Subject: Survey vehicles for our mapping group

We map sea beds and lake floors for harbour authorities. We want a torpedo-shaped autonomous underwater vehicle that follows programmed tracks with no cable and no boat standing over it. We would build twelve a year.

It must work at 600 m in the sea, and also in fresh-water lakes, so we need to re-trim it on shore without opening it. It should survey for 24 hours at 1.5 m/s with every sonar running, and make 2 m/s against a current. It need not hover. If power fails it must float up by itself. If it stays down, we must still be able to locate it.

We supply the sonars: a pair of side-scan arrays, 970 mm long, with backs curved for a 324 mm hull, and a round multibeam head, 200 mm across, that looks straight down. There is also a probe for conductivity and temperature. On the surface the vehicle must fix its position and report by satellite, with that antenna at least 180 mm above the hull so that waves do not cover it.

Our van takes 4.6 m. The vehicle goes through a deck opening 700 mm square and hangs from one hook, so please keep it below 350 kg. A broken fin has to be changed on deck with one hand tool. Charging, from our 48 V shore supply, and reading out data must not need the hull opened.

Our workshop has an ordinary milling machine and a lathe that swings 300 mm; simple bought-in work is fine. Each vehicle should cost us no more than 60,000 euros without sonars and navigation sensors, and we cannot pay for large tooling.

## Design

**What 600 m and 24 hours ask for**

At 600 m the sea presses with 1025 × 9.81 × 600 = 6.03 MPa. On a 324 mm hull, the diameter that the arrays fix, the end load is 6.03 × π × 162² = 497 kN.

With a frontal area of 0.11 m² and an assumed drag coefficient of 0.25, drag is about 32 N at 1.5 m/s and 57 N at 2 m/s. The slower speed takes 48 W of useful work, or about 120 W from the battery at 40% overall. Sonars, computer, navigation, modem and radio take about 65 W, and steering, boards and converters perhaps 30 W. The budget is therefore 215 W, and 24 hours need 5.2 kWh.

**A hull that comes apart where the work is**

One long tube would have the fewest seals, but the batteries would lie deep inside it. Six sections, 160 to 1016 mm long, let each rack be built on the bench.

Titanium would resist the sea better, but the price aim rules it out for six large tubes. The hull is aluminium 6061-T6, hard anodised and painted, with a zinc anode on each section. The common wall is 14 mm. The drawn tube's tolerance can take it to 12.75 mm, where hoop stress is 79 MPa. Even without help from the ends, such a tube collapses at 2E/(1−ν²) × (12.75/308.75)³ = 10.9 MPa. A 10 mm wall would come to 5.0 MPa on the same measure, below the working pressure.

A 324 mm tube does not fit a 300 mm lathe. So the tube ends are milled, and the sealing spigots are separate turned rings, 299 mm across, with two O-rings a side. Radial screws round every joint would mean many wet threads to undo. Instead two band halves draw 45 degree flanges together with four M6 screws. The tail's two larger joints are seldom opened and do use six radial screws each. The end load passes through the tube's neck under the band: 497 kN over about 5,200 mm² is 96 MPa.

**Sonars outside, Doppler log inside**

Letting the multibeam head into the hull would need a 200 mm hole in a 324 mm tube. It stands outside on a nylon saddle, and only a sealed 16 mm stem passes the wall. A flooded fairing, 376 mm across, smooths the flow. It is a rotomoulded HDPE barrel, which needs only a simple mould, and six acetal pegs locate it.

The Doppler log does need a large port, 110 mm. Its section starts as a tube with a 50 mm wall, thinned at both ends and over the upper half. The log seals on its face, because the port's bore closes slightly at depth.

The nose is flooded too. Four quarter shells of formed ASA and a printed hatch surround the probe, the modem's transducer, a foam block of about 6 litres and an emergency transponder with its own cell.

**Three fins, not four**

A cross of four fins would put one straight down, 335 mm below the axis. With the mast at 405 mm above, that makes 740 mm and does not pass the deck opening upright. Turning the cross by 45 degrees fits, but adds a fourth drive. Three fins, one up and two sloping down, still control pitch, yaw and roll.

Full deflection at 2 m/s gives about ½ × 1025 × 2² × 0.029 × 0.9 = 54 N a fin; I design for 70 N. The shaft lies near the quarter chord, so the arm stays within 18 mm and the torque near 1.3 N m. If the flow stalls and the force moves to mid-chord, it is about 2.5 N m.

A 0.6 N m gearmotor drives a worm and a 30-tooth wheel: 0.6 × 30 × 45% = 8 N m at its peak, and the fin turns at 60 degrees/s. The worm holds the fin without current, which matters over 24 hours. Friction of the shaft seals at depth has still to be measured.

The sea pushes each 17.9 mm titanium shaft inward with 1.5 kN. A 7202 angular-contact bearing, with a static rating of 4.4 kN, takes it. Bending at that bearing, with the force in the middle of the fin, is 70 N × 140 mm over 331 mm³, or 30 MPa.

**A propeller without a gearbox**

A geared motor would be smaller, but adds wear and noise. A frameless motor turns the shaft directly. Pushing 57 N at 2 m/s with 50% efficiency takes 228 W, or 2.4 N m at 900 rpm; the motor gives 4.3 N m. It is bonded into an aluminium housing that the sea cools. Two 7204 bearings take the thrust and the 1.9 kN of pressure on the 20 mm shaft, and a carbon and ceramic face seal closes it.

**Making twelve a year**

Propeller, fins, mast and hatch are sintered in PA12. Moulds for such shapes would not pay at this volume. Rack frames and trays are laser-cut sheet. Tubes and bars are sawn, then turned or milled. Motors, bearings, seals, battery packs, connectors and sensors are bought.

**Power and cables**

Ten packs of 696 Wh each have a fuse and a diode, so one bad pack cannot drain the others. A pack holds 64 cells of 3 Ah, about 3.1 kg of its 4 kg. Cells of 2.25 Ah would fill the same case, but ten such packs hold 5,220 Wh, or 24.3 hours, with nothing spare for cold or age. Propeller and steering have separate switches and fuses, so the fins outlive a thruster fault. Looms run along the racks' rods and part at plug pairs in the mouths of the joint rings, with service loops that let a section open far enough for a hand. Shore power and data enter by two sockets beside the mast.

**Lifting and trim**

A stainless plate spans two straps, 625 mm apart, with its eye nearer the front one. At 350 kg the front strap takes 79% of 3.4 kN. Its free runs rise at only 20 degrees, so each carries 4.0 kN, or 26 MPa in 50 × 3 mm strip.

A second eye, in the nose, is there to hang the vehicle upright. It is an M16, rated at 700 kg, as an M12 is rated at only 340 kg. Its 28 mm post ends in an M12 thread, where 350 kg puts 3.4 kN on 69 mm². That is about 50 MPa, a quarter of the steel's yield.

Eleven 0.9 kg weights sit in fourteen places on two rails under the belly. Fresh water carries about 7.6 kg less, and taking off ten weights restores the balance.

**Order of assembly and service**

The tail comes first: fin drives, shaft cartridges, propeller drive and tail board go into their housings, then the mast section closes over them. The electronics and battery racks slide into their tubes on acetal rails, and the sections are banded on, working forward. The bulkhead closes the hull and a vacuum is drawn to find leaks. Nose, bail, fins, propeller and weights follow.

**Check against the brief**

- 600 m: to be tested. The Doppler port sees an estimated 160 MPa, and the edge of a 16 mm stem hole 3 × 79 − 40 = 197 MPa, of about 240 MPa yield. The screw holes that cut into the necks under the bands must be worked out first, and moved if they yield.
- 24 hours at 1.5 m/s: to be tested. 6,960 Wh / 215 W = 32.4 hours. As 24 hours take 5,160 Wh, packs that give less than 75% of their rating in cold water must be replaced.
- 2 m/s: to be tested; the motor has torque in hand.
- Programmed tracks: to be tested; the control software is not in the model yet.
- Floats up without power: to be tested in a tank. Trim aims at 0.8% light, about 2.5 kg. There is no drop weight, so a flooded vehicle stays down.
- Can be located: to be tested. The transponder's own cell lasts 90 days, but its range, and the receiver that the boat needs, have still to be settled.
- Fresh water without opening: met, by the outside weights. In water the eleven come to 11 × 0.77 = 8.5 kg, against 7.6 kg.
- Customer's sonars and probe: the head and probe have their places, but the arrays are missed. The front strap runs under them, and their curved backs lack the 54 mm wide recess that the model gives them. The strap must move, or the group must be asked for that recess.
- Antenna height: met, 207 mm above the hull. Position and reports by satellite are to be tested afloat.
- Length below 4.6 m: met, 4.15 m over the nose eye.
- 700 mm opening: missed. End-on it fits, 630 mm high and about 625 mm wide with the fins hard over, but the bail carries it level. It must hang by its nose eye, which is strong enough but, with its post, must be proof-loaded for 350 kg. How to tip it upright on deck, under a hook some 4.5 m up and without pulling the eye sideways, has to be worked out.
- Below 350 kg: to be weighed. The budget is 285 kg, and ballasting for sea water may bring it to about 309 kg, which leaves 12%.
- One hook: to be tested. The strap's stress is low, but the bail needs a proof load.
- Fin change with one tool: met, three M4 screws and a hexagon key.
- Charging and data with the hull closed: met. A full charge is slow: 240 Ah at 8 A takes 30 hours, and the 178 Ah that a 24-hour survey uses about 22 hours.
- 300 mm lathe: met only with bought-in turning. The joint rings and the fin housing need 300 mm stock, which clears the bed with nothing to spare, but not the cross slide. The nose cap is 318 mm across, the bulkhead 320 mm, and the mast section tapers from 324 mm. A shop with a larger lathe must turn them all. An ordinary mill may not hold the 1,016 mm tube to bore its 299 mm seats; if so, the tube ends go out too.
- 60,000 euros: not costed. Aluminium tube, milled tube ends, printed nylon and simple forms serve it. The fairing's mould and the shells' forms must be priced too.

**Too level for the deck opening**

The model that follows has nothing that tips the vehicle upright. This holds up its release, as it cannot pass the deck while it hangs level.

design.py (build123d, millimetres) builds the pieces and their assembly, and ends with product, the parts list, where each made piece names the folder of its shop programs. Its other words: bodies: what moves as one, the first standing still; joins: how the copies of a body hold; joints: a tree, each at 0 in the pose drawn; couples: gears, screws, belts and cables; order: each copy with the way it comes from, and how far; show: about six seconds of the product at work; stands: false if it is held, hung or bolted down; yearly: how many are made in a year; spec: the ratings, loads, sizes and flows of such a product; drives: what moves each axis; balances: it walks, flies, swims or balances; harnesses: wires and cables with their ends, holds and runs, cut to length. Part 1 of 5:

FILE: design.py
from collections import namedtuple
from functools import cache
from math import acos, asin, atan, copysign, cos, degrees, hypot, pi, radians, sin, sqrt, tan

from build123d import *


# Stations run aft from the nose, along +y. Clock angles run from the top toward port (+x).
# Round pieces are drawn with z aft and x up; what stands on the hull has z outward and x forward.

# ---------------------------------------------------------------- hull and band joints
HULL_R = 162
HULL_IN = 148  # tube drawn to a bore of 296 H11; the tolerance of its 14 wall goes to the outside, 321.5 to 326.5
HEAVY_IN, NAV_IN = 130, 112  # tubes of the mast and navigation sections, which have deep ports
AXIS_Z = 225
JOINTS = (532, 990, 1150, 2166, 2448, 3275)
PAYLOAD_L, EXTENSION_L, MAIN_L, NAV_L, ELECTRONICS_L = (b - a for a, b in zip(JOINTS, JOINTS[1:]))
SEAT_R, SEAT_L = 149.5, 32.2  # 299 H8
LEAD_R, LEAD_L = 1, 1.73  # 30 degree lead-in for the O-rings
MOUTH_R, SEAT_MOUTH = 1.5, 11.27  # notches and screw holes lie in a wider mouth, which the O-rings pass untouched
EDGE = 0.4  # cut edges that a hand or the sling meets are broken
FIT = 0.04  # a side, off each large spigot
ANODISE = 0.025  # a side, off each sealed spigot too: half of the hard coat grows outward on it, and half in its bore
HULL_FIT = FIT + ANODISE
PIN_PRESS, BEARING_PRESS, SLIP = 0.02, 0.01, 0.02  # on the diameter: dowels' holes under size, journals m5, hubs' seats
FLANGE_R, FLANGE_L, NECK_R, NECK_L = 160, 5, 156.5, 20.5  # 45 degree flange under the band
RING_IN, RING_L = 135, 32  # the hull is beyond the lathe's swing, so its spigots are separate rings
GROOVE_W, GROOVE_H, CORD = 4.8, 2.75, 3.53  # ISO 3601 groove, 22% squeeze
RING_GROOVES = (15.2, 23.2)  # from the joint's face
RING_BOLT_R, RING_CLOCKS = 141, (30, 110, 250, 330)
RING_SIDES = (-1, 1, -1, 1, -1)  # each ring stays in the tube that holds its rack: ahead of the joint, or behind it
KEEPER_Z, KEEPER_HOLE_D = 7, 7.5  # under the band, the heads of four screws in the ring stand in holes of that tube
PRY_SLOT, PRY_CLOCKS = (16, 2), (90, 270)  # in each tube's end, under the band
KEY_D, KEY_L, KEY_NOTCH = 6, 14, (6.1, 3.2)  # alignment pin
BAND_W, BAND_R, BAND_PLAY, BAND_GAP, BAND_CLOCK = 40, 164.5, 0.3, 4, 30
LUG_R, LUG_L, LUG_RUN = 172.5, 13, 46
BAND_SCREW_R, BAND_SCREW_Z, BAND_POCKET_D = 166.5, 10, 11
RELIEF_D = 80  # cutter that thins the heavy tubes
NAV_RELIEF, NAV_MOUTH = (-85, 85), 45  # clock angles; the lower half stays thick: 160 MPa at the Doppler port at 60 bar
STRIP_L, STRIP_W, STRIP_T, STRIP_PITCH, STRIP_CLOCK = 90, 20, 12, 50, 215  # anodised joints insulate, so each section has its own anode

# ---------------------------------------------------------------- ports
PORT_D, PORT_PITCH, PORT_L = 12.7, 1.27, 12  # 1/2-20 UNF bulkhead connector port
PORT_AF, PORT_HEX, PORT_FACE_D = 22, 6, 28
SLEEVE_M, SLEEVE_L, SLEEVE_GAP = 16, 10, 1  # thread of a dummy plug's locking sleeve
STEM_D, STEM_LEAD_IN, STEM_SEAL_R = 16, 18, 155  # sealed stems of the sonars and the antenna

# ---------------------------------------------------------------- nose
CAP_R, CAP_L, CAP_ROUND, CAP_SPIGOT_R = 159, 75, 68, 154.5
CAP_SCREW_AT, CAP_SCREW_SEAT, CAP_POCKET_D = (85, 33), 14, 13
PROBE_R, PROBE_D = 122, 24
PROBE_TIP, CELL_D, CELL_L = 8, 10, 45  # ram water runs through the cell into the nose, and out by the flood slots
PLENUM_Y, PLENUM_L, PLENUM_W, PLENUM_ROUND, OUTLET_D, OUTLET_PITCH = 38, 80, 28, 12, 16, 60
SHELL_T, SHELL_Y, SHELL_L, SEAM = 4, 75.5, 435.5, 1.5
SHELL_SLOT = (180, 495, 9)  # flood slot along the side seam
DRAIN_D, DRAIN_Y, DRAIN_CLOCKS = 12, 470, (10, 80)
HATCH_Y, HATCH_W, SHELL_CORNER = 312, 194, 6
NOSE_PLATE_Y, NOSE_RIB_Y, NOSE_PLATE_T, SHELL_SCREW_Y = 90, 335, 20, 499
NOSE_HOLE_D, NOSE_HOLE_R = 36, 122  # flood and cable holes
ROD_R, ROD_AF, ROD_THREAD, ROD_HOLE_D = 106, 19, 18, 22.5
POST_D, POST_COLLAR_D, POST_COLLAR, POST_THREAD = 28, 36, 4, 20
POST_NECK_D, POST_AF, POST_PLAY = 17, 14, 0.2  # two flats key the post in the nose plate
EYE_PIN_D, EYE_PIN_Y = 4, 14  # the tightened eye is drilled through the post's hole, beyond the eight turns that bear; the cap shuts the pin in
BULKHEAD_T, BULKHEAD_KEY_R = 45, 154.8
FOAM_W, FOAM_H, FOAM_RISE = 200, 140, 30
FOAM_NOTCH_W, FOAM_NOTCH_L = 50, 40  # room for a ratchet spanner on the post's nut
ANODE_D, ANODE_T, BUTTON_D, BUTTON_T, BUTTON_FACE_D = 50, 14, 24, 8, 26
PINGER_D, PINGER_L, PINGER_FLANGE_D, PINGER_FLANGE, PINGER_PCD = 34, 100, 60, 6, 48  # emergency transponder under the hatch
TRANSDUCER_Y, TRANSDUCER_SEAT, TRANSDUCER_D, TRANSDUCER_L, TRANSDUCER_PCD = 415, 138, 66, 76, 84  # its ring stands below the nose
TRANSDUCER_FLANGE_D, TRANSDUCER_FLANGE, TRANSDUCER_HOLE_D = 100, 6, TRANSDUCER_D + 2 * SEAM
BRACKET_L, BRACKET_H, BRACKET_T, BRACKET_BOLT_R, BRACKET_PITCH = 120, 60, 8, 95, 70

# ---------------------------------------------------------------- payload fairing and sonars
FAIRING_Y, FAIRING_L, FAIRING_R, FAIRING_END_R = 553, 416, 188, 167
FAIRING_ENTRY, FAIRING_RUN = 105, 136
FAIRING_T, FAIRING_BORE = 4.5, 164.5  # 1.2 clear of the largest painted tube; the pegs centre it
VENT_Y, VENT_W = 788, 32
PEG_D, PEG_L, PEG_SEAT, PEG_YS = 16, 21, 12.5, (612, 904)
PEGS = [(clock, y) for y, clocks in zip(PEG_YS, ((0, 90, 270), (0, 135, 225))) for clock in clocks]
PANEL_Y, PANEL_CLOCK, PANEL_L, PANEL_W, PANEL_T, PANEL_PITCH, PANEL_CORNER = 770, 44, 170, 68, 5, 120, 6
HEAD_Y, HEAD_D, HEAD_TOP, HEAD_SCREWS, HEAD_SEAT = 790, 200, 170, (140, 40), 203.3
ARRAY_CLOCK, ARRAY_Y, ARRAY_L, ARRAY_W, ARRAY_R = 118, 1658, 968, 60, 198
ARRAY_SCREWS, ARRAY_STEM_Y, SEAT_ABOVE = (1215, 1510, 1806, 2101), 1270, 179.5

# ---------------------------------------------------------------- bail
STRAP_YS, STRAP_W, STRAP_T, STRAP_IN = (1875, 2500), 50, 3, 164.4
STRAP_OPEN, STRAP_BEND = 20, 4  # clock angle at which the strap leaves the hull; its knee
STRAP_ROUND = 0.5  # the strip comes with rolled, rounded edges
EAR_TOP, EAR_BOLTS, EAR_PLATE_T = 230, (188, 214), 10
LINER_T, LINER_START, LINER_ARC = 3, 19, 356  # squeezed 20%; its gap lies beside the saddle, under the strap's free run
SHIM_T, SHIMS = 2, 2  # under each ear; each shim taken out draws the strap 2 tighter, for tubes of 321.5 to 326.5
BAIL_T = 8
SADDLE_W, SADDLE_TOP, SADDLE_PLAY = 80, 172, 0.2  # spreads the bail's thrust over 4000 mm2 of the liner
BAIL_OUTLINE = ((-33, 168), (658, 168), (658, 232), (160, 314), (100, 314), (-33, 232))  # aft of the front strap, above the axis
BAIL_EYE = ((40, 194), (178, 194), (178, 252), (133, 290), (40, 232))
BAIL_ROUND, BAIL_EYE_ROUND, BAIL_TOE_ROUND = 10, 16, 3

# ---------------------------------------------------------------- navigation
NAV_Y, SWITCH_CLOCK, SWITCH_FACE = 2307, 27, 161
DVL_D, DVL_BORE, DVL_FACE, DVL_FLANGE, DVL_TOP, DVL_CROWN, DVL_PCD = 150, 110, 147, 10, 60, 176, 136
DVL_DEEP, DVL_PLAY, DVL_SEAL_R = 51, 0.4, 58  # the port closes 0.13 a side at 60 bar, so the log seals on its face
MOUNT_D, MOUNT_T, MOUNT_PCD, MOUNT_DOWELS = 106, 16, 64, 40
MOUNT_PIN_CLOCKS = (45, 225)  # a round dowel right through, and a diamond pin in each face
DIAMOND_SHANK, DIAMOND_HEAD, DIAMOND_LAND = (4, 5), (3.97, 5), 0.8  # they take 0.07 of error in the holes' distance, and still set the heading
DIAMOND_COLLAR, DIAMOND_SEAT = (6, 2), (6.5, 2.1)  # the unit on that face shuts the collar in its counterbore
INS_D, INS_H, INS_FLANGE, INS_PCD = 84, 100, 6, 95

# ---------------------------------------------------------------- racks
FRAME_R, FRAME_T, FRAME_WINDOW, FRAME_SILL, LIMBER_R = 146, 8, 131, -62, 10  # 2 clear of the raw bore: a rack hangs between the joint rings
FRAME_RELIEF_R, FRAME_FOOT = 149.5, 145  # a flatter lower rim, which passes the step of the ring seat as the rack slides in
RACK_PIN_D, RACK_PIN_L, RACK_PIN_AF, RACK_PIN_HEX, RACK_PIN_CLOCKS = 6, 13, 8, 7, (130, 230)  # carry its front end
RACK_ROD_D, RACK_ROD_X, TIE_D = 10, 139.5, 5  # the rods join the frames and carry the looms
DECK, TRAY_T, TRAY_BEND, TRAY_W, TRAY_H, TRAY_END_W = -100, 3, 4, 192, 40, 160
TRAY_SCREW_X, TRAY_SCREW_Z, CABLE_HOLE_D = 55, -77, 24
TRAYS = {"Payload": (580, 950), "Battery": (1198, 2126), "Electronics": (2496, 3235)}
PACK_W, PACK_L, PACK_H, PACKS, PACK_SOCKET_X = 185.5, 76, 135, 5, -62
BANK_YS = (1510, 1906)
PAD_T, PAD_SQUEEZED, PAD_W, PAD_X = 6, 4, 12, 81  # foam strips that hold the packs down
LID_T, LID_BEND, LID_FOOT, LID_TAB, LID_SCREW_PITCH, LID_TIE_Z = 2, 2, -88, 25, 300, (1, 17)
RAIL_W, RAIL_X, RAIL_R, RAIL_END, RAIL_SLOPE, RAIL_SCREW_END = 12, 83, 147.6, 1, 45, 50  # 0.4 clear of the bore, which nothing else of a rack can touch
TRIM_W, TRIM_H, TRIM_L, TRIM_X, TRIM_PITCH, TRIM_Y = 60, 30, 450, 30.5, 200, 2850  # fixed ballast, sawn to length once the tubes are weighed
STANDOFF_D, STANDOFF_L = 4.2, 10
Unit = namedtuple("Unit", "x y w l h")
SONAR_UNIT, MODEM_UNIT = Unit(38, 865, 90, 100, 110), Unit(-50, 865, 64, 100, 70)
RADIO_UNIT, RESERVE_UNIT, CHARGER_UNIT = Unit(-42, 3100, 76, 110, 45), Unit(46, 3100, 60, 110, 42), Unit(0, 3198, 150, 34, 70)
UNITS = {"Sonar processor": SONAR_UNIT, "Acoustic modem": MODEM_UNIT, "Radio": RADIO_UNIT, "Reserve battery": RESERVE_UNIT, "Charger": CHARGER_UNIT}
UNIT_FOOT, UNIT_FOOT_T = 12, 3

# ---------------------------------------------------------------- trim, set from outside on two rails under the belly
KEEL_W, KEEL_T, KEEL_GROOVE, KEEL_YS = 25.4, 12.7, (16, 1), (1525, 2865)  # 1 x 1/2 inch bar
KEEL_PLACES, KEEL_PITCH, KEEL_SCREWS = 7, 90, (-270, -90, 90, 270)
WEIGHT_L, WEIGHT_W, WEIGHT_T, WEIGHT_PITCH = 88, 80, 16, 50  # 0.77 kg in water; one place along tilts the vehicle 0.7 degrees
WEIGHT_PLACES = (range(0, 7), range(3, 7))  # level and 0.8% light in sea water; ten come off for fresh water

# ---------------------------------------------------------------- boards
Board = namedtuple("Board", "w l t holes")
PC104_HOLES = [(-40, -17.9), (40, -17.9), (-36.2, 67.8), (37.5, 67.8)]  # PC/104 pattern on the main board
PC104_Y, PC104_BUS = 25, (0.64, -9)  # PC/104: J1 lies 8.9 from the line of holes
BUS_BOARD = Board(84, 350, 2, [(x, y) for x in (-37, 37) for y in (-169, 0, 169)] + [(-37, -PACK_L), (-37, PACK_L)])
POWER_BOARD = Board(160, 190, 2, [(x, y) for x in (-74, 74) for y in (-89, 0, 89)])
MAIN_BOARD = Board(160, 200, 2, [(x, y) for x in (-74, 74) for y in (-94, 94)] + PC104_HOLES)
PAYLOAD_BOARD = Board(130, 90, 2, [(x, y) for x in (-59, 59) for y in (-39, 39)])
TAIL_BOARD = Board(160, 130, 2, [(x, y) for x in (-74, 74) for y in (-59, 59)] + [(30, 12)])
PHASE_SOCKET, PHASE_PEGS = (6, -55), (3, 16, 3.2)  # Mega-Fit pegs: diameter, spacing, offset
SENSOR_BOARD = Board(36, 18, 1.6, [(-12, -5), (-12, 5)])
LEAK_BOARD = Board(24, 48, 1.6, [(-7.5, -3), (7.5, -3)])
SUMP_BOARD, SUMP_R, SUMP_LEAD = Board(34, 16, 1.6, [(-12.5, 1), (12.5, 1)]), 67.5, (70, 207)  # under the four shaft seals; radius and clock of its lead's hole
BUS_X, POWER_Y, MAIN_Y, PAYLOAD_Y, LEAK_Z = 25, 2640, 2880, 700, -120
SERIAL = [f"{unit}_{way}" for unit in ("MODEM", "WATER", "INS", "DVL", "RADIO") for way in ("TX", "RX")]
BUS = ("SCREEN", "BUS_A", "BUS_B")
PLUGS = {  # kind, and nets from pin 1
    "pack": ("Micro-Fit 2x2", ("PACK{}", "GND", "BUS_A", "BUS_B")),
    "trunk": ("Mini-Fit 2x5", ("VBAT", "VBAT", "VBAT", "CHARGE", "SCREEN", "GND", "GND", "GND", "BUS_A", "BUS_B")),
    "drive": ("XT90", ("GND", "DRIVE")),  # in line; the boards have spring terminals
    "steer": ("XT30", ("GND", "STEER")),
    "shore": ("Mini-Fit 2x1", ("SHORE", "GND")),
    "charger": ("Mini-Fit 2x2", ("CHARGER_IN", "CHARGE", "GND", "GND")),
    "switch": ("JST XH 3", ("RUN", "ARMED", "GND")),
    "leak": ("JST PH 2", ("LEAK{}", "GND")),
    "link": ("Micro-Fit 2x8", ("+24V", "+12V", "+5V", "DRIVE_ON", "VSENSE", "GND", "GND", "TOP_UP", "LEAK3", "RUN", "CHARGE_ON", "SHORE_SENSE", "CHARGE_SENSE", *BUS)),
    "forward": ("Micro-Fit 2x7", ("+24V", "GND", "+12V", "GND", *SERIAL[:4], *BUS, "LEAK1", "LEAK2", "")),
    "inertial": ("Micro-Fit 2x2", ("INS_24V", "GND", *SERIAL[4:6])),
    "doppler": ("JST XH 4", ("DVL_24V", "GND", *SERIAL[6:8])),
    "radio": ("JST PH 6", ("RESERVE", "GND", *SERIAL[8:], "BEACON_TX", "BEACON_RX")),
    "reserve": ("JST XH 3", ("TOP_UP", "GND", "RESERVE_IN")),
    "serial": ("JST PH 12", (*SERIAL, "BUS_A", "BUS_B")),
    "tail": ("Micro-Fit 2x4", ("LEAK4", "GND", "RESERVE", "STROBE", *BUS, "")),
    "sump": ("JST GH 2", ("LEAK4", "GND")),
    "sonar": ("Micro-Fit 2x1", ("SONAR_24V", "GND")),
    "modem": ("Micro-Fit 2x2", ("MODEM_24V", "GND", *SERIAL[:2])),
    "water": ("JST XH 4", ("WATER_12V", "GND", *SERIAL[2:4])),
    "depth": ("JST PH 4", ("DEPTH_12V", "GND", "BUS_A", "BUS_B")),
    "phases": ("Mega-Fit 2x2", ("PHASE_W", "PHASE_U", "", "PHASE_V")),
    "hall": ("JST PH 5", ("+5V", "GND", "HALL_U", "HALL_V", "HALL_W")),
    "strobe": ("JST PH 2", ("RESERVE", "STROBE")),
    "fin": ("JST PH 6", ("MOTOR{}_A", "MOTOR{}_B", "GND", "+5V", "COUNT{}_A", "COUNT{}_B")),
    "fin angle": ("JST PH 3", ("+5V", "ANGLE{}", "GND")),
    "angle": ("JST GH 3", ("+5V", "ANGLE", "GND")),
}
PLUGS |= {f"servo {k}": (f"JST PH {8 + k}", PLUGS["fin"][1] + PLUGS["fin angle"][1] + ("",) * (k - 1)) for k in (1, 2, 3)}  # three sizes, so that no two can be swapped

# ---------------------------------------------------------------- tail
OGIVE_Y, OGIVE_R = 3400, 1540
CONE_Y, MOTOR_Y, SEAL_Y, TAIL_END = 3600, 3860, 3942, 3990  # where the tail's housings meet
MAST_MOUTH, MAST_RELIEF, MAST_RELIEF_L = 95, (55, 305), 195
CONE_SEAT_R, CONE_SPIGOT, CONE_IN, CONE_SCREW_Y = 131, 40, 113, 3589
MOTOR_SEAT_R, MOTOR_SPIGOT, MOTOR_SCREW_Y = 78, 34, 3851
TAIL_GROOVES, TAIL_LAND, TAIL_CLOCKS = (4, 12), 19, range(30, 360, 60)  # grooves and sealing bore, from each spigot's end
MAST_Y, MAST_FACE, FOOT_T, FOOT_L, FOOT_W, FOOT_ROUND, FOOT_X = 3440, 150, 12, 190, 76, 20, -35
MAST_SCREWS = [(x, y) for x in (44, -88) for y in (-27, 27)]
MAST_ROWS = ((161, 44, 126, 40), (366, 38, 102, 32))  # height, leading edge, chord, thickness
POD_L, POD_W, POD_Z, POD_H, POD_WALL, POD_CAP = 140, 60, 364, 28, 5, 13
WHIP_Y, WHIP_D, WHIP_TOP = 3547, 12, 365
STROBE_Y, STROBE_FACE, STROBE_D, STROBE_TOP, STROBE_HEX = 3620, 143, 20, 345, 17
SOCKET_Y, SOCKET_FACE, SHORE_CLOCK, SHORE_D, DATA_CLOCK, DATA_D = 3520, 146, 68, 56, 25, 32
SHORE_PLUG, DATA_PLUG = (46, 16), (26, 14)  # dummy plugs: diameter, height
TAIL_ANODE_Y, TAIL_ANODE_FACE = 3790, 103  # in line with the shore socket
BUTTONS = ((3912, 68), (3961, 49))  # anodes under the motor and seal housings: station, face
PLATE_T, PLATE_H, PLATE_R, PLATE_BOLT_R, PLATE_CLOCKS, PLATE_TIE_PITCH, PLATE_TIE_Z = 3, 156, 128, 122, (70, 110, 250, 290), 14, 58  # board plate

# ---------------------------------------------------------------- fins and their drives; heights are from the hull's axis
FIN_Y, FIN_CLOCKS, FIN_SET, FIN_TRAVEL, FIN_STOP = 3785, (0, 120, 240), (-18, 0, 0), 25, 30  # the controller's travel ends short of the stop
FIN_ROWS = ((70, 62, 166, 25), (327, 10, 112, 14), (335, 2, 102, 7))  # height, leading edge, chord, thickness
FIN_GAP, PIN_D = 2, 5
FIN_SCREWS, FIN_SCREW_SEAT, FIN_SCREW_HOLE = (166, 177, 188), 10.1, 4.1  # three M4 through the tang: a fin is changed with a hexagon key
STOCK_D, STOCK_BORE, TANG_D, WHEEL_SEAT_D = 17.9, 18, 14, 12  # fin shaft
STOCK_NECK_D, STOCK_TAPER, STOCK_COLLAR_D = 16.8, (101, 103), 21  # it enters from the dry side: its holes pass clear of the seals, then a 15 degree taper
STOCK_FOOT, STOCK_STEP, TANG_Z, STOCK_TOP = 23, 87, 145, 200
MAGNET_D, MAGNET_T = 6, 2.5
CARTRIDGE_D, CARTRIDGE_FOOT, CARTRIDGE_FACE = 42, 40.5, 98
CARTRIDGE_FLANGE_D, CARTRIDGE_FLANGE, CARTRIDGE_PCD, CARTRIDGE_BOSS_D, CARTRIDGE_TOP = 66, 103, 53, 36, 108
SMALL_CORD, SMALL_GROOVE_W, SMALL_GROOVE_H, CARTRIDGE_GROOVE = 2.5, 3.4, 1.95, 89
ROTARY_GROOVES, ROTARY_W, ROTARY_H, STOP_PIN_Z = (91, 97), 3, 2.2, 105.9
FIN_BEARING, FIN_BEARING_ZS, CIRCLIP = (15, 35, 11), (44, 73), (37, 1.5, 1.6)  # a 6202, and a 7202 for the sea's 1.5 kN; DIN 472
MODULE, TEETH, WORM_D, PRESSURE_ANGLE, BACKLASH = 1.25, 30, 16, 20, 0.15
LEAD_ANGLE = degrees(asin(MODULE / WORM_D))
WHEEL_R = MODULE * TEETH / 2 / cos(radians(LEAD_ANGLE))
WORM_LEAD, CENTRES = 2 * pi * WHEEL_R / TEETH, WHEEL_R + WORM_D / 2
WHEEL_Z, WHEEL_W, WHEEL_HUB_D = 26, 9, 21
WHEEL_KEY, WHEEL_KEY_Z, WHEEL_KEYWAY_SHAFT, WHEEL_KEYWAY_HUB = (4, 14), 35, 2.5, 1.8  # DIN 6885
WHEEL_SET_Z, SET_L, SET_FLAT, SET_FLAT_W = 37.75, 5, 1, 5  # M4 set screws, and the flats on which they stand
MESH_Z = WHEEL_Z + WHEEL_W / 2
WORM_BEARING, WORM_Y, WORM_L, WORM_THREAD = (12, 21, 5), 3750, 65, (24, 46)  # 6801
WORM_SHIM, WORM_PLAY = 0.5, 0.1  # the shim behind the aft bearing is chosen to leave this end play
COUPLING_D, COUPLING_HUB, COUPLING_GAP, COUPLING_TENON, COUPLING_FLOAT = 19, 7, 9, 4, 0.2  # Oldham coupling, for 0.2 off axis
LANTERN_L, LANTERN_SEAT = 37.5, 2  # it holds the gearmotor off the carrier, round the coupling
CARRIER_Y, CARRIER_T, CARRIER_R, CARRIER_BOLT_R, CARRIER_BORE = 3745, 10, 95, 87, 18
CARRIER_WINDOW_D, CARRIER_WINDOW_R, WIRE_CLOCKS, SENSOR_HOLE_D, SENSOR_HOLE_R = 22, 52, (80, 200, 320), 10, 23.5
CORE_AF, CORE_L, CORE_DOWELS, BRIDGE_T, BRIDGE_LOBE, BRIDGE_HUB = 36, 55, 22, 8, 15, 24
GEARMOTOR_D, GEARMOTOR_L, GEARMOTOR_BOSS, GEARMOTOR_PCD, GEARMOTOR_SHAFT = 36, 104, (22, 2.5), 28, (8, 20)

# ---------------------------------------------------------------- propeller drive
STATOR_D, STATOR_IN, STATOR_L, STATOR_Y, WINDING, PHASE_R = 115, 87, 25, 3862, 6.5, 50
ROTOR_D, ROTOR_IN, ROTOR_L, ROTOR_Y = 85.8, 72, 29, 3860
END_PLATE_R, END_PLATE_T, END_PLATE_BOLT_R, END_WINDOW_W, END_WINDOW_ARC = 70, 12, 64, 16, 24
FRONT_BEARING, THRUST_BEARING, THRUST_Y = (15, 32, 9), (20, 47, 14), 3902  # 6002 and a pair of 7204
SHAFT_Y, SHAFT_D, SHAFT_L, SHAFT_NOSE_D = 3828, 20, 222, 16
SHAFT_KEY, SHAFT_KEY_Y, KEYWAY_SHAFT, KEYWAY_HUB = (6, 20), 3880, 3.5, 2.8  # DIN 6885
SEAL_BOLT_R, SEAL_SCREW_SEAT, SEAL_SEAT = 33, 10, (35, 10, 8)  # DIN 24960 seat: diameter, floor, length
PROP_Y, PROP_CLOCK, PROP_PITCH, HUB_D, HUB_L, BLADE_ROOT_W, DRIVE_PIN_Z = 3992, 100, 205, 44, 36, 36, 5
THRUST_WASHER = (17, 30, 3)  # ISO 7089 M16
BLADE_ROWS = ((26, 30, 13), (50, 42, 11), (78, 46, 8), (105, 38, 5.6), (124, 25, 3.4), (133, 12, 2))  # radius, chord, thickness
SPINNER = [(43.7, 0), (18, 76), (0, 88.9, -19)]

# ---------------------------------------------------------------- standard sizes
PITCH = {2.5: 0.45, 3: 0.5, 4: 0.7, 5: 0.8, 6: 1, 8: 1.25, 10: 1.5, 12: 1.75, PORT_D: PORT_PITCH, SLEEVE_M: 1.5, PROBE_D: 1.5}
TAP_DRILL = {2.5: 2.05, 3: 2.5, 4: 3.3, 5: 4.2, 6: 5, 8: 6.8, 10: 8.5, 12: 10.2, 16: 14, PORT_D: 11.5, PROBE_D: 22.5}
CLEAR = {2.5: 2.7, 3: 3.4, 4: 4.5, 5: 5.5, 6: 6.6, 8: 9, 10: 11}
CAP_HEAD = {3: (5.5, 2.5), 4: (7, 3), 5: (8.5, 4), 6: (10, 5), 8: (13, 6)}
SUNK_HEAD = 2.24
M12_WASHER, M12_NUT = (13, 24, 2.5), (12, 18, 10.8, 14.4)  # ISO 7089, ISO 7040
STACK_M = 3  # both threads, major diameter
STACK_PITCH = 0.5  # thread pitch
STACK_L = 15  # length of the hexagon, the height that it gives
STACK_STUD = 6  # stud length
STACK_AF = 5.5  # width across flats
STACK_DEPTH = 6  # female thread depth
ON, UNDER = (Align.CENTER, Align.CENTER, Align.MIN), (Align.CENTER, Align.CENTER, Align.MAX)
CUT, FLIP = Mode.SUBTRACT, Rot(180, 0, 0)


# ================================================================ places, sketches and holes
def station(y, clock=0):
    return Location(Plane((0, y, AXIS_Z), (0, 0, 1), (0, 1, 0))) * Rot(0, 0, clock)


def radial(clock, z, r=0):
    return Rot(0, 0, clock) * Pos(r, 0, z) * Rot(0, 90, 0)


def inboard(x, y, z=0):
    return Pos(x, y, AXIS_Z + z)


def polar(r, angle):
    return r * cos(radians(angle)), r * sin(radians(angle))


def around(r, clocks, z, facing=Rot()):
    return [Pos(*polar(r, c), z) * facing for c in clocks]


def tail_r(y):
    return HULL_R - OGIVE_R + sqrt(OGIVE_R**2 - (y - OGIVE_Y) ** 2)


def nose_r(y):
    return CAP_R + (HULL_R - CAP_R) * (y - SHELL_Y) / SHELL_L


def outline(points, plane=Plane.XZ):
    """A closed sketch; a point with a third number is reached by an arc of that radius, clockwise if positive."""
    with BuildSketch(plane) as sketch:
        with BuildLine():
            for a, b in zip(points, [*points[1:], points[0]]):
                RadiusArc(a[:2], b[:2], b[2]) if len(b) > 2 else Line(a[:2], b)
        make_face()
    return sketch.sketch


def section(outside, inside=None):
    """Half section of a round piece from its outer and inner lines, both front to back."""
    return outline([*outside, *(inside or [(0, outside[0][1]), (0, outside[-1][1])])[::-1]])


def grooves(rings):
    """Half sections of ring grooves: (from radius, to radius, z, width)."""
    with BuildSketch(Plane.XZ) as sketch:
        for r0, r1, z, w in rings:
            with Locations(((r0 + r1) / 2, z + w / 2)):
                Rectangle(abs(r1 - r0), w)
    return sketch.sketch


def foil(plane, nose, chord, thick):
    """Symmetric NACA section with its leading edge at x = nose and a trailing edge 1.2 thick."""
    half = lambda s: 5 * thick * (0.2969 * sqrt(s) - 0.126 * s - 0.3516 * s**2 + 0.2843 * s**3 - 0.1036 * s**4) + 0.6 * s
    side = [(nose - chord * s, half(s)) for s in ((1 - cos(pi * k / 8)) / 2 for k in range(9))]
    with BuildSketch(plane) as sketch:
        with BuildLine():
            curve = Spline(*side[::-1], *[(x, -y) for x, y in side[1:]])
            Line(curve @ 1, curve @ 0)
        make_face()
    return sketch.sketch


Holes = namedtuple("Holes", "places d depth tap thread sink ream", defaults=(0, 0, 0, False))  # each place has z out of the metal


def tapped(places, m, thread, depth=None):
    return Holes(places, TAP_DRILL[m], depth or thread + 3 * PITCH[m], m, thread)


def tapped_through(places, m, wall):
    return tapped(places, m, wall + 2.5 * PITCH[m], wall + 4.5 * PITCH[m])


def sunk(places, m, depth):
    return Holes(places, CLEAR[m], depth, sink=SUNK_HEAD * m)


def reamed(places, d, depth):
    return Holes(places, d, depth, ream=True)


def pinned(places, d, depth):
    return reamed(places, d - PIN_PRESS, depth)


def stem_holes(places, depth):
    return Holes(places, STEM_D, depth, sink=STEM_LEAD_IN, ream=True)


def journal(bearing):
    return (bearing[0] + BEARING_PRESS) / 2


def bores(sets):
    """The room that drills, taps, reamers and countersinks take out."""
    solids = []
    for h in sets:
        mouth = [(h.sink / 2 + 3, 3), (h.d / 2, (h.d - h.sink) / 2)] if h.sink else [(h.tap / 2, 1), (h.tap / 2, -h.thread), (h.d / 2, -h.thread)] if h.tap else [(h.d / 2, 1)]
        with BuildPart() as tool:
            revolve(outline([(0, mouth[0][1]), *mouth, (h.d / 2, -h.depth), (0, -h.depth - 0.3 * h.d)]), Axis.Z)
        solids += [at * tool.part for at in h.places]
    return solids


def in_section(joint, clock, y, r=HULL_R):
    return radial(clock, y - JOINTS[joint], r)


def grid(x, y, z=0, facing=Rot()):
    return [Pos(i * x / 2, k * y / 2, z) * facing for i in (-1, 1) for k in (-1, 1)]


def on_deck(tray, points):
    return [Pos(x, y - sum(TRAYS[tray]) / 2, DECK) for x, y in points]


def unit_feet(u):
    return [(u.x + i * (u.w / 2 - 8), u.y + k * (u.l + UNIT_FOOT) / 2) for i in (-1, 1) for k in (-1, 1)]


def along_hull(joint, clock, y, offsets):
    return [in_section(joint, clock, y + offset) for offset in offsets]


def keeper_holes(joint):
    """For the screws of the rings that stay in the tube behind this joint."""
    ys = [y + side * KEEPER_Z for y, side in zip(JOINTS[1:], RING_SIDES)]
    return Holes([in_section(joint, c, y, FLANGE_R) for y in ys if JOINTS[joint] < y < JOINTS[joint + 1] for c in DIAGONALS], KEEPER_HOLE_D, FLANGE_R - SEAT_R)


def rail_length(name):
    return TRAYS[name][1] - TRAYS[name][0] - 2 * RAIL_END


def shell_screws(spots):
    return sunk([radial(c, y - SHELL_Y, nose_r(y) - 0.1) for c, y in spots], 5, SHELL_T + 1)


DIAGONALS = (45, 135, 225, 315)
PLATE_SCREW_Y, RIB_SCREW_Y = NOSE_PLATE_Y + NOSE_PLATE_T / 2, NOSE_RIB_Y + NOSE_PLATE_T / 2
UPPER_SPOTS = [(20, PLATE_SCREW_Y), (70, PLATE_SCREW_Y), (48, SHELL_SCREW_Y), (76, SHELL_SCREW_Y)]
LOWER_SPOTS = [(20, PLATE_SCREW_Y), (70, PLATE_SCREW_Y), (20, SHELL_SCREW_Y), (70, SHELL_SCREW_Y), (45, RIB_SCREW_Y)]
HATCH_SPOTS = [(-24, RIB_SCREW_Y), (24, RIB_SCREW_Y), (-17, SHELL_SCREW_Y), (17, SHELL_SCREW_Y)]
NOSE_SPOTS = [(s * c, y) for s in (1, -1) for c, y in UPPER_SPOTS] + [(c + turn, y) for turn in (90, 180) for c, y in LOWER_SPOTS] + HATCH_SPOTS
LOWER_SHELL_HOLES = {s: [shell_screws([(s * c, y) for c, y in LOWER_SPOTS]), Holes([radial(s * c, DRAIN_Y - SHELL_Y, nose_r(DRAIN_Y)) for c in DRAIN_CLOCKS], DRAIN_D, SHELL_T + 1)] for s in (1, -1)}


def shell_threads(y, z, r):
    return tapped([radial(c, z, r) for c, at in NOSE_SPOTS if at == y], 5, 14)


NOSE_PLATE_R, NOSE_RIB_R, BULKHEAD_R = (round(nose_r(y) - SHELL_T - 0.1, 1) for y in (NOSE_PLATE_Y, NOSE_RIB_Y, JOINTS[0] - BULKHEAD_T))
ROD_L = JOINTS[0] - BULKHEAD_T - NOSE_PLATE_Y - NOSE_PLATE_T
CAP_SCREWS = grid(2 * CAP_SCREW_AT[0], 2 * CAP_SCREW_AT[1], 0, FLIP)
NOSE_PLATE_HOLES = [sunk(around(ROD_R, DIAGONALS, 0, FLIP), 8, NOSE_PLATE_T + 1), tapped_through(CAP_SCREWS, 6, NOSE_PLATE_T),
                    tapped_through([Pos(PROBE_R, 0, NOSE_PLATE_T)], PROBE_D, NOSE_PLATE_T), shell_threads(PLATE_SCREW_Y, NOSE_PLATE_T / 2, NOSE_PLATE_R)]
NOSE_RIB_HOLES = [tapped([Pos(-BRACKET_BOLT_R, k * BRACKET_PITCH / 2, NOSE_PLATE_T) for k in (-1, 1)], 5, 14), shell_threads(RIB_SCREW_Y, NOSE_PLATE_T / 2, NOSE_RIB_R),
                  tapped_through(around(PINGER_PCD / 2, (0, 120, 240), NOSE_PLATE_T), 5, NOSE_PLATE_T)]
BRACKET_BACK = TRANSDUCER_Y - NOSE_RIB_Y - NOSE_PLATE_T
BRACKET_HOLES = [tapped_through(around(TRANSDUCER_PCD / 2, (0, 120, 240), TRANSDUCER_SEAT), 5, BRACKET_T), Holes([Pos(0, 0, TRANSDUCER_SEAT)], NOSE_HOLE_D, BRACKET_T + 1),
                 Holes([Pos(BRACKET_BACK, k * BRACKET_PITCH / 2, BRACKET_BOLT_R) * Rot(0, 90, 0) for k in (-1, 1)], CLEAR[5], BRACKET_T + 1)]
BULKHEAD_PORTS = [Pos(x, y, -BULKHEAD_T) * FLIP for x, y in ((-10, -85), (55, 25), (-10, 80), (115, 0), (60, -30))]  # modem, probe, pressure, vacuum, relief
RACK_PIN_HOLES = Holes(around(RING_BOLT_R, RACK_PIN_CLOCKS, RING_L), RACK_PIN_D + 0.2, RACK_PIN_L + 1, sink=RACK_PIN_D + 2)
BULKHEAD_HOLES = [tapped(BULKHEAD_PORTS, PORT_D, PORT_L + 3, BULKHEAD_T + 1), tapped(around(ROD_R, DIAGONALS, -BULKHEAD_T, FLIP), 10, ROD_THREAD + 3),
                  tapped(around(95, (180,), -BULKHEAD_T, FLIP), 6, 11), pinned([Pos(BULKHEAD_KEY_R, 0, 0)], KEY_D, 5), shell_threads(SHELL_SCREW_Y, SHELL_SCREW_Y - JOINTS[0], BULKHEAD_R), RACK_PIN_HOLES]
BLIND = (5, 9, 10.3)  # M5 that stops short of the hull's inside
STRIPS = [(PANEL_CLOCK, PANEL_Y), *[(STRIP_CLOCK, (a + b) / 2) for a, b in zip(JOINTS[1:], JOINTS[2:])]]
STRIP_HOLES = [tapped(along_hull(k, clock, y, (-STRIP_PITCH / 2, STRIP_PITCH / 2)), *BLIND) for k, (clock, y) in enumerate(STRIPS)]
STRIP_SCREWS = sunk(around(STRIP_PITCH / 2, (0, 180), STRIP_T), 5, STRIP_T + 1)
KEEL_L, KEEL_SEAT = KEEL_PLACES * KEEL_PITCH, sqrt(HULL_R**2 - KEEL_GROOVE[0] ** 2 / 4)
WEIGHT_SEATS = [Pos(((KEEL_PLACES - 1) / 2 - k) * KEEL_PITCH, 0, KEEL_T) for k in range(KEEL_PLACES)]
KEEL_HOLES = [sunk([Pos(x, 0, KEEL_T) for x in KEEL_SCREWS], 5, KEEL_T + 1), tapped_through([seat * at for seat in WEIGHT_SEATS for at in around(WEIGHT_PITCH / 2, (0, 180), 0)], 6, KEEL_T)]
WEIGHT_HOLES = [sunk(around(WEIGHT_PITCH / 2, (0, 180), WEIGHT_T), 6, WEIGHT_T + 1)]
EXTENSION_HULL_HOLES, ELECTRONICS_HULL_HOLES = [STRIP_HOLES[1]], [STRIP_HOLES[4], tapped(along_hull(4, 180, KEEL_YS[1], KEEL_SCREWS), *BLIND), keeper_holes(4)]
PAYLOAD_HULL_HOLES = [tapped([in_section(0, c, y) for c, y in PEGS], *BLIND), tapped([in_section(0, PANEL_CLOCK, PANEL_Y + k * PANEL_PITCH / 2) for k in (-1, 1)], *BLIND),
                      tapped([in_section(0, 180, HEAD_Y, sqrt(HULL_R**2 - HEAD_SCREWS[1] ** 2 / 4)) * at for at in grid(*HEAD_SCREWS)], *BLIND), stem_holes([in_section(0, 180, HEAD_Y)], 17), STRIP_HOLES[0], keeper_holes(0)]
MAIN_HULL_HOLES = [tapped([in_section(2, s * ARRAY_CLOCK, y) for s in (1, -1) for y in ARRAY_SCREWS], *BLIND), stem_holes([in_section(2, s * ARRAY_CLOCK, ARRAY_STEM_Y) for s in (1, -1)], 17),
                   STRIP_HOLES[2], tapped(along_hull(2, 180, KEEL_YS[0], KEEL_SCREWS), *BLIND), keeper_holes(2)]
DVL_SEAT, SWITCH_SEAT = in_section(3, 180, NAV_Y, DVL_FACE), in_section(3, SWITCH_CLOCK, NAV_Y, SWITCH_FACE)
NAV_HULL_HOLES = [tapped([DVL_SEAT * at for at in around(DVL_PCD / 2, DIAGONALS, 0)], 6, 12), tapped_through([SWITCH_SEAT], PORT_D, SWITCH_FACE - HULL_IN), STRIP_HOLES[3]]
MAST_SEAT, WHIP_SEAT = in_section(5, 0, MAST_Y, MAST_FACE), in_section(5, 0, WHIP_Y, MAST_FACE)
SHORE_SEAT, DATA_SEAT, ANODE_SEAT = (in_section(5, c, SOCKET_Y, SOCKET_FACE + lift) for c, lift in ((SHORE_CLOCK, 0), (DATA_CLOCK, 0), (180, 4)))
CONE_SCREWS = [radial(c, 0, tail_r(CONE_SCREW_Y) - 1) for c in TAIL_CLOCKS]
MOTOR_SCREWS = [radial(c, 0, tail_r(MOTOR_SCREW_Y) - 0.6) for c in TAIL_CLOCKS]
MAST_HULL_HOLES = [tapped([MAST_SEAT * Pos(*p) for p in MAST_SCREWS], 6, 15), stem_holes([MAST_SEAT], 23), tapped([WHIP_SEAT, SHORE_SEAT, DATA_SEAT], PORT_D, PORT_L + 2, 23),
                   tapped([ANODE_SEAT], 6, 11), sunk([Pos(0, 0, CONE_SCREW_Y - JOINTS[5]) * at for at in CONE_SCREWS], 6, 21)]
STROBE_SEAT, TAIL_ANODE_SEAT = radial(0, STROBE_Y - CONE_Y, STROBE_FACE), radial(SHORE_CLOCK, TAIL_ANODE_Y - CONE_Y, TAIL_ANODE_FACE)
BUTTON_SEATS = [radial(180, y - front, face) for (y, face), front in zip(BUTTONS, (MOTOR_Y, SEAL_Y))]
CARTRIDGE_SEATS = [radial(c, FIN_Y - CONE_Y, CARTRIDGE_FACE) for c in FIN_CLOCKS]
CARRIER_STEP, CARRIER_CLOCKS, CARRIER_DOWEL = CARRIER_Y + CARRIER_T - CONE_Y, (60, 180, 300), (75,)
FIN_HOUSING_HOLES = [tapped([seat * at for seat in CARTRIDGE_SEATS for at in around(CARTRIDGE_PCD / 2, DIAGONALS, 0)], 4, 11), tapped([STROBE_SEAT], PORT_D, PORT_L + 3, 33),
                     tapped(around(PLATE_BOLT_R, PLATE_CLOCKS, -CONE_SPIGOT, FLIP), 4, 9), tapped([radial(c, CONE_SCREW_Y - CONE_Y, CONE_SEAT_R + MOUTH_R) for c in TAIL_CLOCKS], 6, 10, 12),
                     tapped(around(CARRIER_BOLT_R, CARRIER_CLOCKS, CARRIER_STEP, FLIP), 5, 12), pinned(around(CARRIER_BOLT_R, CARRIER_DOWEL, CARRIER_STEP, FLIP), 4, 6),
                     sunk([Pos(0, 0, MOTOR_SCREW_Y - CONE_Y) * at for at in MOTOR_SCREWS], 5, 19), tapped([TAIL_ANODE_SEAT], 6, 11)]
MOTOR_HOUSING_HOLES = [tapped([radial(c, MOTOR_SCREW_Y - MOTOR_Y, MOTOR_SEAT_R + MOUTH_R) for c in TAIL_CLOCKS], 5, 12), tapped(around(END_PLATE_BOLT_R, FIN_CLOCKS, END_PLATE_T - MOTOR_SPIGOT, FLIP), 4, 10),
                       tapped(around(SEAL_BOLT_R, DIAGONALS, SEAL_Y - MOTOR_Y), 5, 12), tapped(BUTTON_SEATS[:1], 5, 10)]
WORM_AXES = [Rot(0, 0, c) * Pos(MESH_Z, CENTRES) for c in FIN_CLOCKS]
GEARMOTOR_SCREWS = [axis * at for axis in WORM_AXES for at in around(GEARMOTOR_PCD / 2, DIAGONALS, CARRIER_T)]
LANTERN_HOLES = [Holes(around(GEARMOTOR_PCD / 2, DIAGONALS, z, facing), CLEAR[3], LANTERN_L / 2 + 1) for z, facing in ((0, FLIP), (LANTERN_L, Rot()))]
CARRIER_HOLES = [Holes(GEARMOTOR_SCREWS, CLEAR[3], CARRIER_T + 1), Holes(around(CARRIER_BOLT_R, CARRIER_CLOCKS, CARRIER_T), CLEAR[5], CARRIER_T + 1), Holes([Pos(0, 0, CARRIER_T)], CLEAR[6], CARRIER_T + 1),
                 Holes([*around(SENSOR_HOLE_R, FIN_CLOCKS, CARRIER_T), Pos(*polar(*SUMP_LEAD), CARRIER_T)], SENSOR_HOLE_D, CARRIER_T + 1), Holes(around(CARRIER_WINDOW_R, WIRE_CLOCKS, CARRIER_T), CARRIER_WINDOW_D, CARRIER_T + 1),
                 Holes([axis * Pos(0, 0, CARRIER_T) for axis in WORM_AXES], CARRIER_BORE, CARRIER_T + 1), reamed(around(CORE_DOWELS / 2, (90, 270), CARRIER_T) + around(CARRIER_BOLT_R, CARRIER_DOWEL, CARRIER_T), 4, CARRIER_T + 2)]
SUMP_SEAT = Pos(-SUMP_R, 0, CARRIER_T) * Rot(0, 0, -90)
SUMP_HOLES = [tapped([SUMP_SEAT * Pos(*p) for p in SUMP_BOARD.holes], 2.5, 5.5)]
BRIDGE_HOLES = [Holes([FLIP], CLEAR[6], BRIDGE_T + 1), reamed(around(CORE_DOWELS / 2, (90, 270), 0, FLIP), 4, BRIDGE_T + 2), Holes([axis * FLIP for axis in WORM_AXES], CARRIER_BORE, BRIDGE_T + 1)]
SENSOR_SEATS = [radial(c, FIN_Y - CARRIER_Y - CARRIER_T, CORE_AF / 2) for c in FIN_CLOCKS]
CORE_HOLES = [tapped([FLIP, Pos(0, 0, CORE_L)], 6, 14, 16), pinned(around(CORE_DOWELS / 2, (90, 270), 0, FLIP) + around(CORE_DOWELS / 2, (90, 270), CORE_L), 4, 6),
              tapped([seat * Pos(*p) for seat in SENSOR_SEATS for p in SENSOR_BOARD.holes], 2.5, 5.5)]
RING_HOLES = [tapped(around(RING_BOLT_R, RING_CLOCKS, RING_L), 5, 10), pinned([radial(0, 0, SEAT_R)], KEY_D, KEY_L / 2), RACK_PIN_HOLES,
              tapped([radial(c, KEEPER_Z, SEAT_R - HULL_FIT) for c in DIAGONALS], 4, 7.5)]
FRAME_HOLES = [Holes(around(RING_BOLT_R, RING_CLOCKS, 0, FLIP), CLEAR[5], FRAME_T + 1),
               sunk(around(RACK_ROD_X, (90, 270), FRAME_T), 5, FRAME_T + 1), tapped_through(around(RING_BOLT_R, RACK_PIN_CLOCKS, FRAME_T), 5, FRAME_T),
               tapped_through([Pos(TRAY_SCREW_Z, k * TRAY_SCREW_X) * FLIP for k in (-1, 1)], 5, FRAME_T), tapped_through([Pos(LEAK_Z + y, x) * FLIP for x, y in LEAK_BOARD.holes], 3, FRAME_T)]
RAIL_SCREWS = {name: [k * (rail_length(name) / 2 - RAIL_SCREW_END) for k in (-1, 0, 1)] for name in TRAYS}
RAIL_POINTS = {name: [(i * RAIL_X, sum(TRAYS[name]) / 2 + y) for i in (-1, 1) for y in ys] for name, ys in RAIL_SCREWS.items()}
TRIM_POINTS = [(i * TRIM_X, TRIM_Y + k * TRIM_PITCH) for i in (-1, 1) for k in (-1, 0, 1)]

STANDOFF_POINTS = {"Payload": [(x, PAYLOAD_Y + y) for x, y in PAYLOAD_BOARD.holes], "Electronics": [(x, at + y) for b, at in ((POWER_BOARD, POWER_Y), (MAIN_BOARD, MAIN_Y)) for x, y in b.holes]}
RACK_ROD_HOLES = {name: [tapped([FLIP, Pos(0, 0, back - front)], 5, 11)] for name, (front, back) in TRAYS.items()}
TRAY_HOLES = {"Payload": [Holes(on_deck("Payload", STANDOFF_POINTS["Payload"]), STANDOFF_D, TRAY_T + 1), tapped_through(on_deck("Payload", unit_feet(SONAR_UNIT) + unit_feet(MODEM_UNIT)), 3, TRAY_T),
                          Holes(on_deck("Payload", [(0, HEAD_Y)]), CABLE_HOLE_D, TRAY_T + 1), sunk(on_deck("Payload", RAIL_POINTS["Payload"]), 3, TRAY_T + 1)],
              "Battery": [sunk(on_deck("Battery", RAIL_POINTS["Battery"]), 3, TRAY_T + 1),
                          tapped_through([Pos(i * TRAY_W / 2, y + k * LID_SCREW_PITCH / 2 - sum(TRAYS["Battery"]) / 2, TRAY_SCREW_Z) * Rot(0, 90 * i, 0) for y in BANK_YS for i in (-1, 1) for k in (-1, 1)], 3, TRAY_T)],
              "Electronics": [Holes(on_deck("Electronics", STANDOFF_POINTS["Electronics"]), STANDOFF_D, TRAY_T + 1), tapped_through(on_deck("Electronics", unit_feet(RADIO_UNIT) + unit_feet(RESERVE_UNIT) + unit_feet(CHARGER_UNIT)), 3, TRAY_T),
                              sunk(on_deck("Electronics", TRIM_POINTS + RAIL_POINTS["Electronics"]), 3, TRAY_T + 1)]}
LID_W, LID_L, LID_TOP = TRAY_W + 2 * LID_T, PACKS * PACK_L + 1 + 2 * LID_T, DECK + PACK_H + PAD_SQUEEZED + LID_T
LID_HOLES = [Holes([Pos(BUS_X + x, y, LID_TOP) for x, y in BUS_BOARD.holes], STANDOFF_D, LID_T + 1)]
PLATE_HOLES = [Holes([Pos(x, y, PLATE_T) for x, y in TAIL_BOARD.holes], STANDOFF_D, PLATE_T + 1)]
PACK_YS = [(k - (PACKS - 1) / 2) * PACK_L for k in range(PACKS)]
STOCK_HOLES = [pinned([radial(0, STOP_PIN_Z, STOCK_NECK_D / 2)], PIN_D, STOCK_D + 1), tapped_through([radial(90, z, TANG_D / 2) for z in FIN_SCREWS], 4, TANG_D)]
CARTRIDGE_HOLES = [sunk(around(CARTRIDGE_PCD / 2, DIAGONALS, CARTRIDGE_FLANGE), 4, 6)]
END_PLATE_HOLES = [Holes(around(END_PLATE_BOLT_R, FIN_CLOCKS, 0, FLIP), CLEAR[4], END_PLATE_T + 1)]
SEAL_HOUSING_HOLES = [Holes(around(SEAL_BOLT_R, DIAGONALS, 0, FLIP), CLEAR[5], SEAL_SCREW_SEAT + 1), tapped(BUTTON_SEATS[1:], 5, 10)]
SHAFT_HOLES = [reamed([radial(90, PROP_Y + DRIVE_PIN_Z - SHAFT_Y, SHAFT_NOSE_D / 2)], 5, SHAFT_NOSE_D + 1), tapped([Pos(0, 0, SHAFT_L)], 5, 12)]
MOUNT_HOLES = [sunk(around(MOUNT_PCD / 2, (0, 90, 180, 270), MOUNT_T), 5, MOUNT_T + 1), tapped(around(INS_PCD / 2, DIAGONALS, MOUNT_T), 4, 10), pinned(around(MOUNT_DOWELS / 2, MOUNT_PIN_CLOCKS, MOUNT_T), 4, MOUNT_T + 2)]
DIAMOND_SEATS = [Rot(0, 0, MOUNT_PIN_CLOCKS[1]) * Pos(MOUNT_DOWELS / 2, 0) * face * Pos(0, 0, -DIAMOND_SEAT[1]) for face in (FLIP, Pos(0, 0, MOUNT_T))]
ROD_HOLES = [tapped([FLIP], 8, 18)]
POST_HOLES = [pinned([radial(90, EYE_PIN_Y, POST_D / 2)], EYE_PIN_D, POST_D + 1), tapped([Pos(0, 0, -POST_COLLAR) * FLIP], 16, 30, 36)]
RAIL_HOLES = {name: [tapped([Pos(0, y) for y in ys], 3, 11)] for name, ys in RAIL_SCREWS.items()}
SCREW_TIPS = [Pos(x - copysign(TRIM_X, x), y - TRIM_Y) for x, y in unit_feet(RADIO_UNIT) + unit_feet(RESERVE_UNIT) if abs(x) < TRIM_W and abs(y - TRIM_Y) < TRIM_L / 2]
TRIM_HOLES = [tapped([Pos(0, k * TRIM_PITCH) for k in (-1, 0, 1)], 3, 11), Holes(SCREW_TIPS, 5, 2)]


# ---------------------------------------------------------------- turned lines: (radius, z), front to back
def tail_spigot(r, length):
    """Its O-rings lie on a smaller step than its screws."""
    return [(r - 0.6, -length), (r, 2 - length), (r, TAIL_LAND + 1 - length), (r + MOUTH_R, TAIL_LAND + 1 + MOUTH_R - length), (r + MOUTH_R, 0)]


def tail_seat(r, face, length):
    land = face - length + TAIL_LAND
    return [(r, land), (r + LEAD_R, land + LEAD_L), (r + MOUTH_R, land + LEAD_L), (r + MOUTH_R, face)]


RING_R, CONE_R, MOTOR_R = SEAT_R - HULL_FIT, CONE_SEAT_R - HULL_FIT, MOTOR_SEAT_R - HULL_FIT
CONE_L, MOTOR_L, SEAL_L = MOTOR_Y - CONE_Y, SEAL_Y - MOTOR_Y, TAIL_END - SEAL_Y
RING_OUT = [(RING_R - 0.6, -RING_L), (RING_R, 2 - RING_L), (RING_R, RING_L - 2), (RING_R - 0.6, RING_L)]
RING_BORE = [(RING_IN + 1, -RING_L), (RING_IN, 1 - RING_L), (RING_IN, RING_L - 1), (RING_IN + 1, RING_L)]
RING_SEALS = [(SEAT_R, SEAT_R - GROOVE_H, z, GROOVE_W) for at in RING_GROOVES for z in (-at - GROOVE_W, at)]
BULKHEAD_SEALS = [g for g in RING_SEALS if g[2] > 0]
CONE_OUT = [*tail_spigot(CONE_R, CONE_SPIGOT), (tail_r(CONE_Y), 0), (tail_r(MOTOR_Y), CONE_L, -OGIVE_R)]
CONE_BORE = [(CONE_IN + 1, -CONE_SPIGOT), (CONE_IN, 1 - CONE_SPIGOT), (CONE_IN, 120), (CARRIER_R, CARRIER_STEP - CARRIER_T), (CARRIER_R, CARRIER_STEP), (MOTOR_SEAT_R, CARRIER_STEP),
             *tail_seat(MOTOR_SEAT_R, CONE_L, MOTOR_SPIGOT)]
CONE_SEALS = [(CONE_SEAT_R, CONE_SEAT_R - GROOVE_H, z - CONE_SPIGOT, GROOVE_W) for z in TAIL_GROOVES]
STATOR_STEP, THRUST_STEP, THRUST_R = STATOR_Y + STATOR_L - MOTOR_Y, THRUST_Y - MOTOR_Y, THRUST_BEARING[1] / 2
SEAL_SPIGOT = THRUST_Y + 2 * THRUST_BEARING[2] - SEAL_Y
SEAL_LAND_R = THRUST_R + 0.05  # the thrust bearings pass this anodised land freely on the way to their bare seat
SEAL_SPIGOT_R = SEAL_LAND_R - HULL_FIT
MOTOR_OUT = [*tail_spigot(MOTOR_R, MOTOR_SPIGOT), (tail_r(MOTOR_Y), 0), (tail_r(SEAL_Y), MOTOR_L, -OGIVE_R)]
MOTOR_BORE = [(END_PLATE_R + 0.5, -MOTOR_SPIGOT), (END_PLATE_R, 0.5 - MOTOR_SPIGOT), (END_PLATE_R, END_PLATE_T - MOTOR_SPIGOT), (STATOR_D / 2 + 0.55, END_PLATE_T - MOTOR_SPIGOT),
              (STATOR_D / 2 + 0.05, END_PLATE_T - MOTOR_SPIGOT + 1), (STATOR_D / 2 + 0.05, STATOR_STEP), (STATOR_D / 2 - 1.8, STATOR_STEP), (STATOR_D / 2 - 1.8, THRUST_STEP - 6),
              (THRUST_R - 3, THRUST_STEP - 6), (THRUST_R - 3, THRUST_STEP), (THRUST_R, THRUST_STEP), (THRUST_R, MOTOR_L + SEAL_SPIGOT),
              (SEAL_LAND_R, MOTOR_L + SEAL_SPIGOT + 1), (SEAL_LAND_R, MOTOR_L - LEAD_L), (SEAL_LAND_R + LEAD_R, MOTOR_L)]
MOTOR_SEALS = [(MOTOR_SEAT_R, MOTOR_SEAT_R - GROOVE_H, z - MOTOR_SPIGOT, GROOVE_W) for z in TAIL_GROOVES]
SEAL_OUT = [(SEAL_SPIGOT_R - 0.5, SEAL_SPIGOT), (SEAL_SPIGOT_R, SEAL_SPIGOT + 1), (SEAL_SPIGOT_R, 0), (tail_r(SEAL_Y), 0), (tail_r(TAIL_END), SEAL_L, -OGIVE_R)]
SEAL_BORE = [(19.5, SEAL_SPIGOT), (19.5, SEAL_SPIGOT + 2), (14, SEAL_SPIGOT + 2), (14, SEAL_SPIGOT + 8), (SHAFT_D / 2 + 1, SEAL_SPIGOT + 8), (SHAFT_D / 2 + 1, SEAL_SEAT[1]), (SEAL_SEAT[0] / 2, SEAL_SEAT[1]),
             (SEAL_SEAT[0] / 2, SEAL_SEAT[1] + SEAL_SEAT[2]), (19, SEAL_SEAT[1] + SEAL_SEAT[2] + 3), (19, SEAL_L)]
SEAL_SEALS = [(SEAL_LAND_R, SEAL_LAND_R - SMALL_GROOVE_H, -7.5, SMALL_GROOVE_W)]
END_PLATE_OUT = [(END_PLATE_R - 0.05, 0), (END_PLATE_R - 0.05, END_PLATE_T - 0.8), (END_PLATE_R - 0.85, END_PLATE_T)]
END_PLATE_BORE = [(14, 0), (14, 2), (FRONT_BEARING[1] / 2, 2), (FRONT_BEARING[1] / 2, END_PLATE_T - 0.5), (FRONT_BEARING[1] / 2 + 0.5, END_PLATE_T)]
ROTOR_HUB_L = THRUST_Y - ROTOR_Y
ROTOR_HUB_OUT = [(ROTOR_IN / 2 - 0.53, 0), (ROTOR_IN / 2 - 0.03, 0.5), (ROTOR_IN / 2 - 0.03, ROTOR_L), (38, ROTOR_L), (38, ROTOR_L + 3), (14, ROTOR_L + 3), (14, ROTOR_HUB_L)]
ROTOR_HUB_BORE = [(SHAFT_D / 2 + 0.5, 0), (SHAFT_D / 2, 0.5), (SHAFT_D / 2, ROTOR_HUB_L - 0.5), (SHAFT_D / 2 + 0.5, ROTOR_HUB_L)]
COLLAR_Z, COLLAR_L, PROP_Z = SEAL_Y + SEAL_SPIGOT - SHAFT_Y, 6, PROP_Y - SHAFT_Y
SHAFT_THREADS = [(SHAFT_D, 1, 21, 31), (12, 1.75, SHAFT_L, 202)]  # diameter, pitch, start, end
THRUST_Z, SHOULDER_Z, HUB_SEAT_Z = THRUST_Y - SHAFT_Y, PROP_Z - THRUST_WASHER[2], 34
FRONT_JOURNAL, THRUST_JOURNAL, HUB_SEAT_R = journal(FRONT_BEARING), journal(THRUST_BEARING), (SHAFT_D - SLIP) / 2
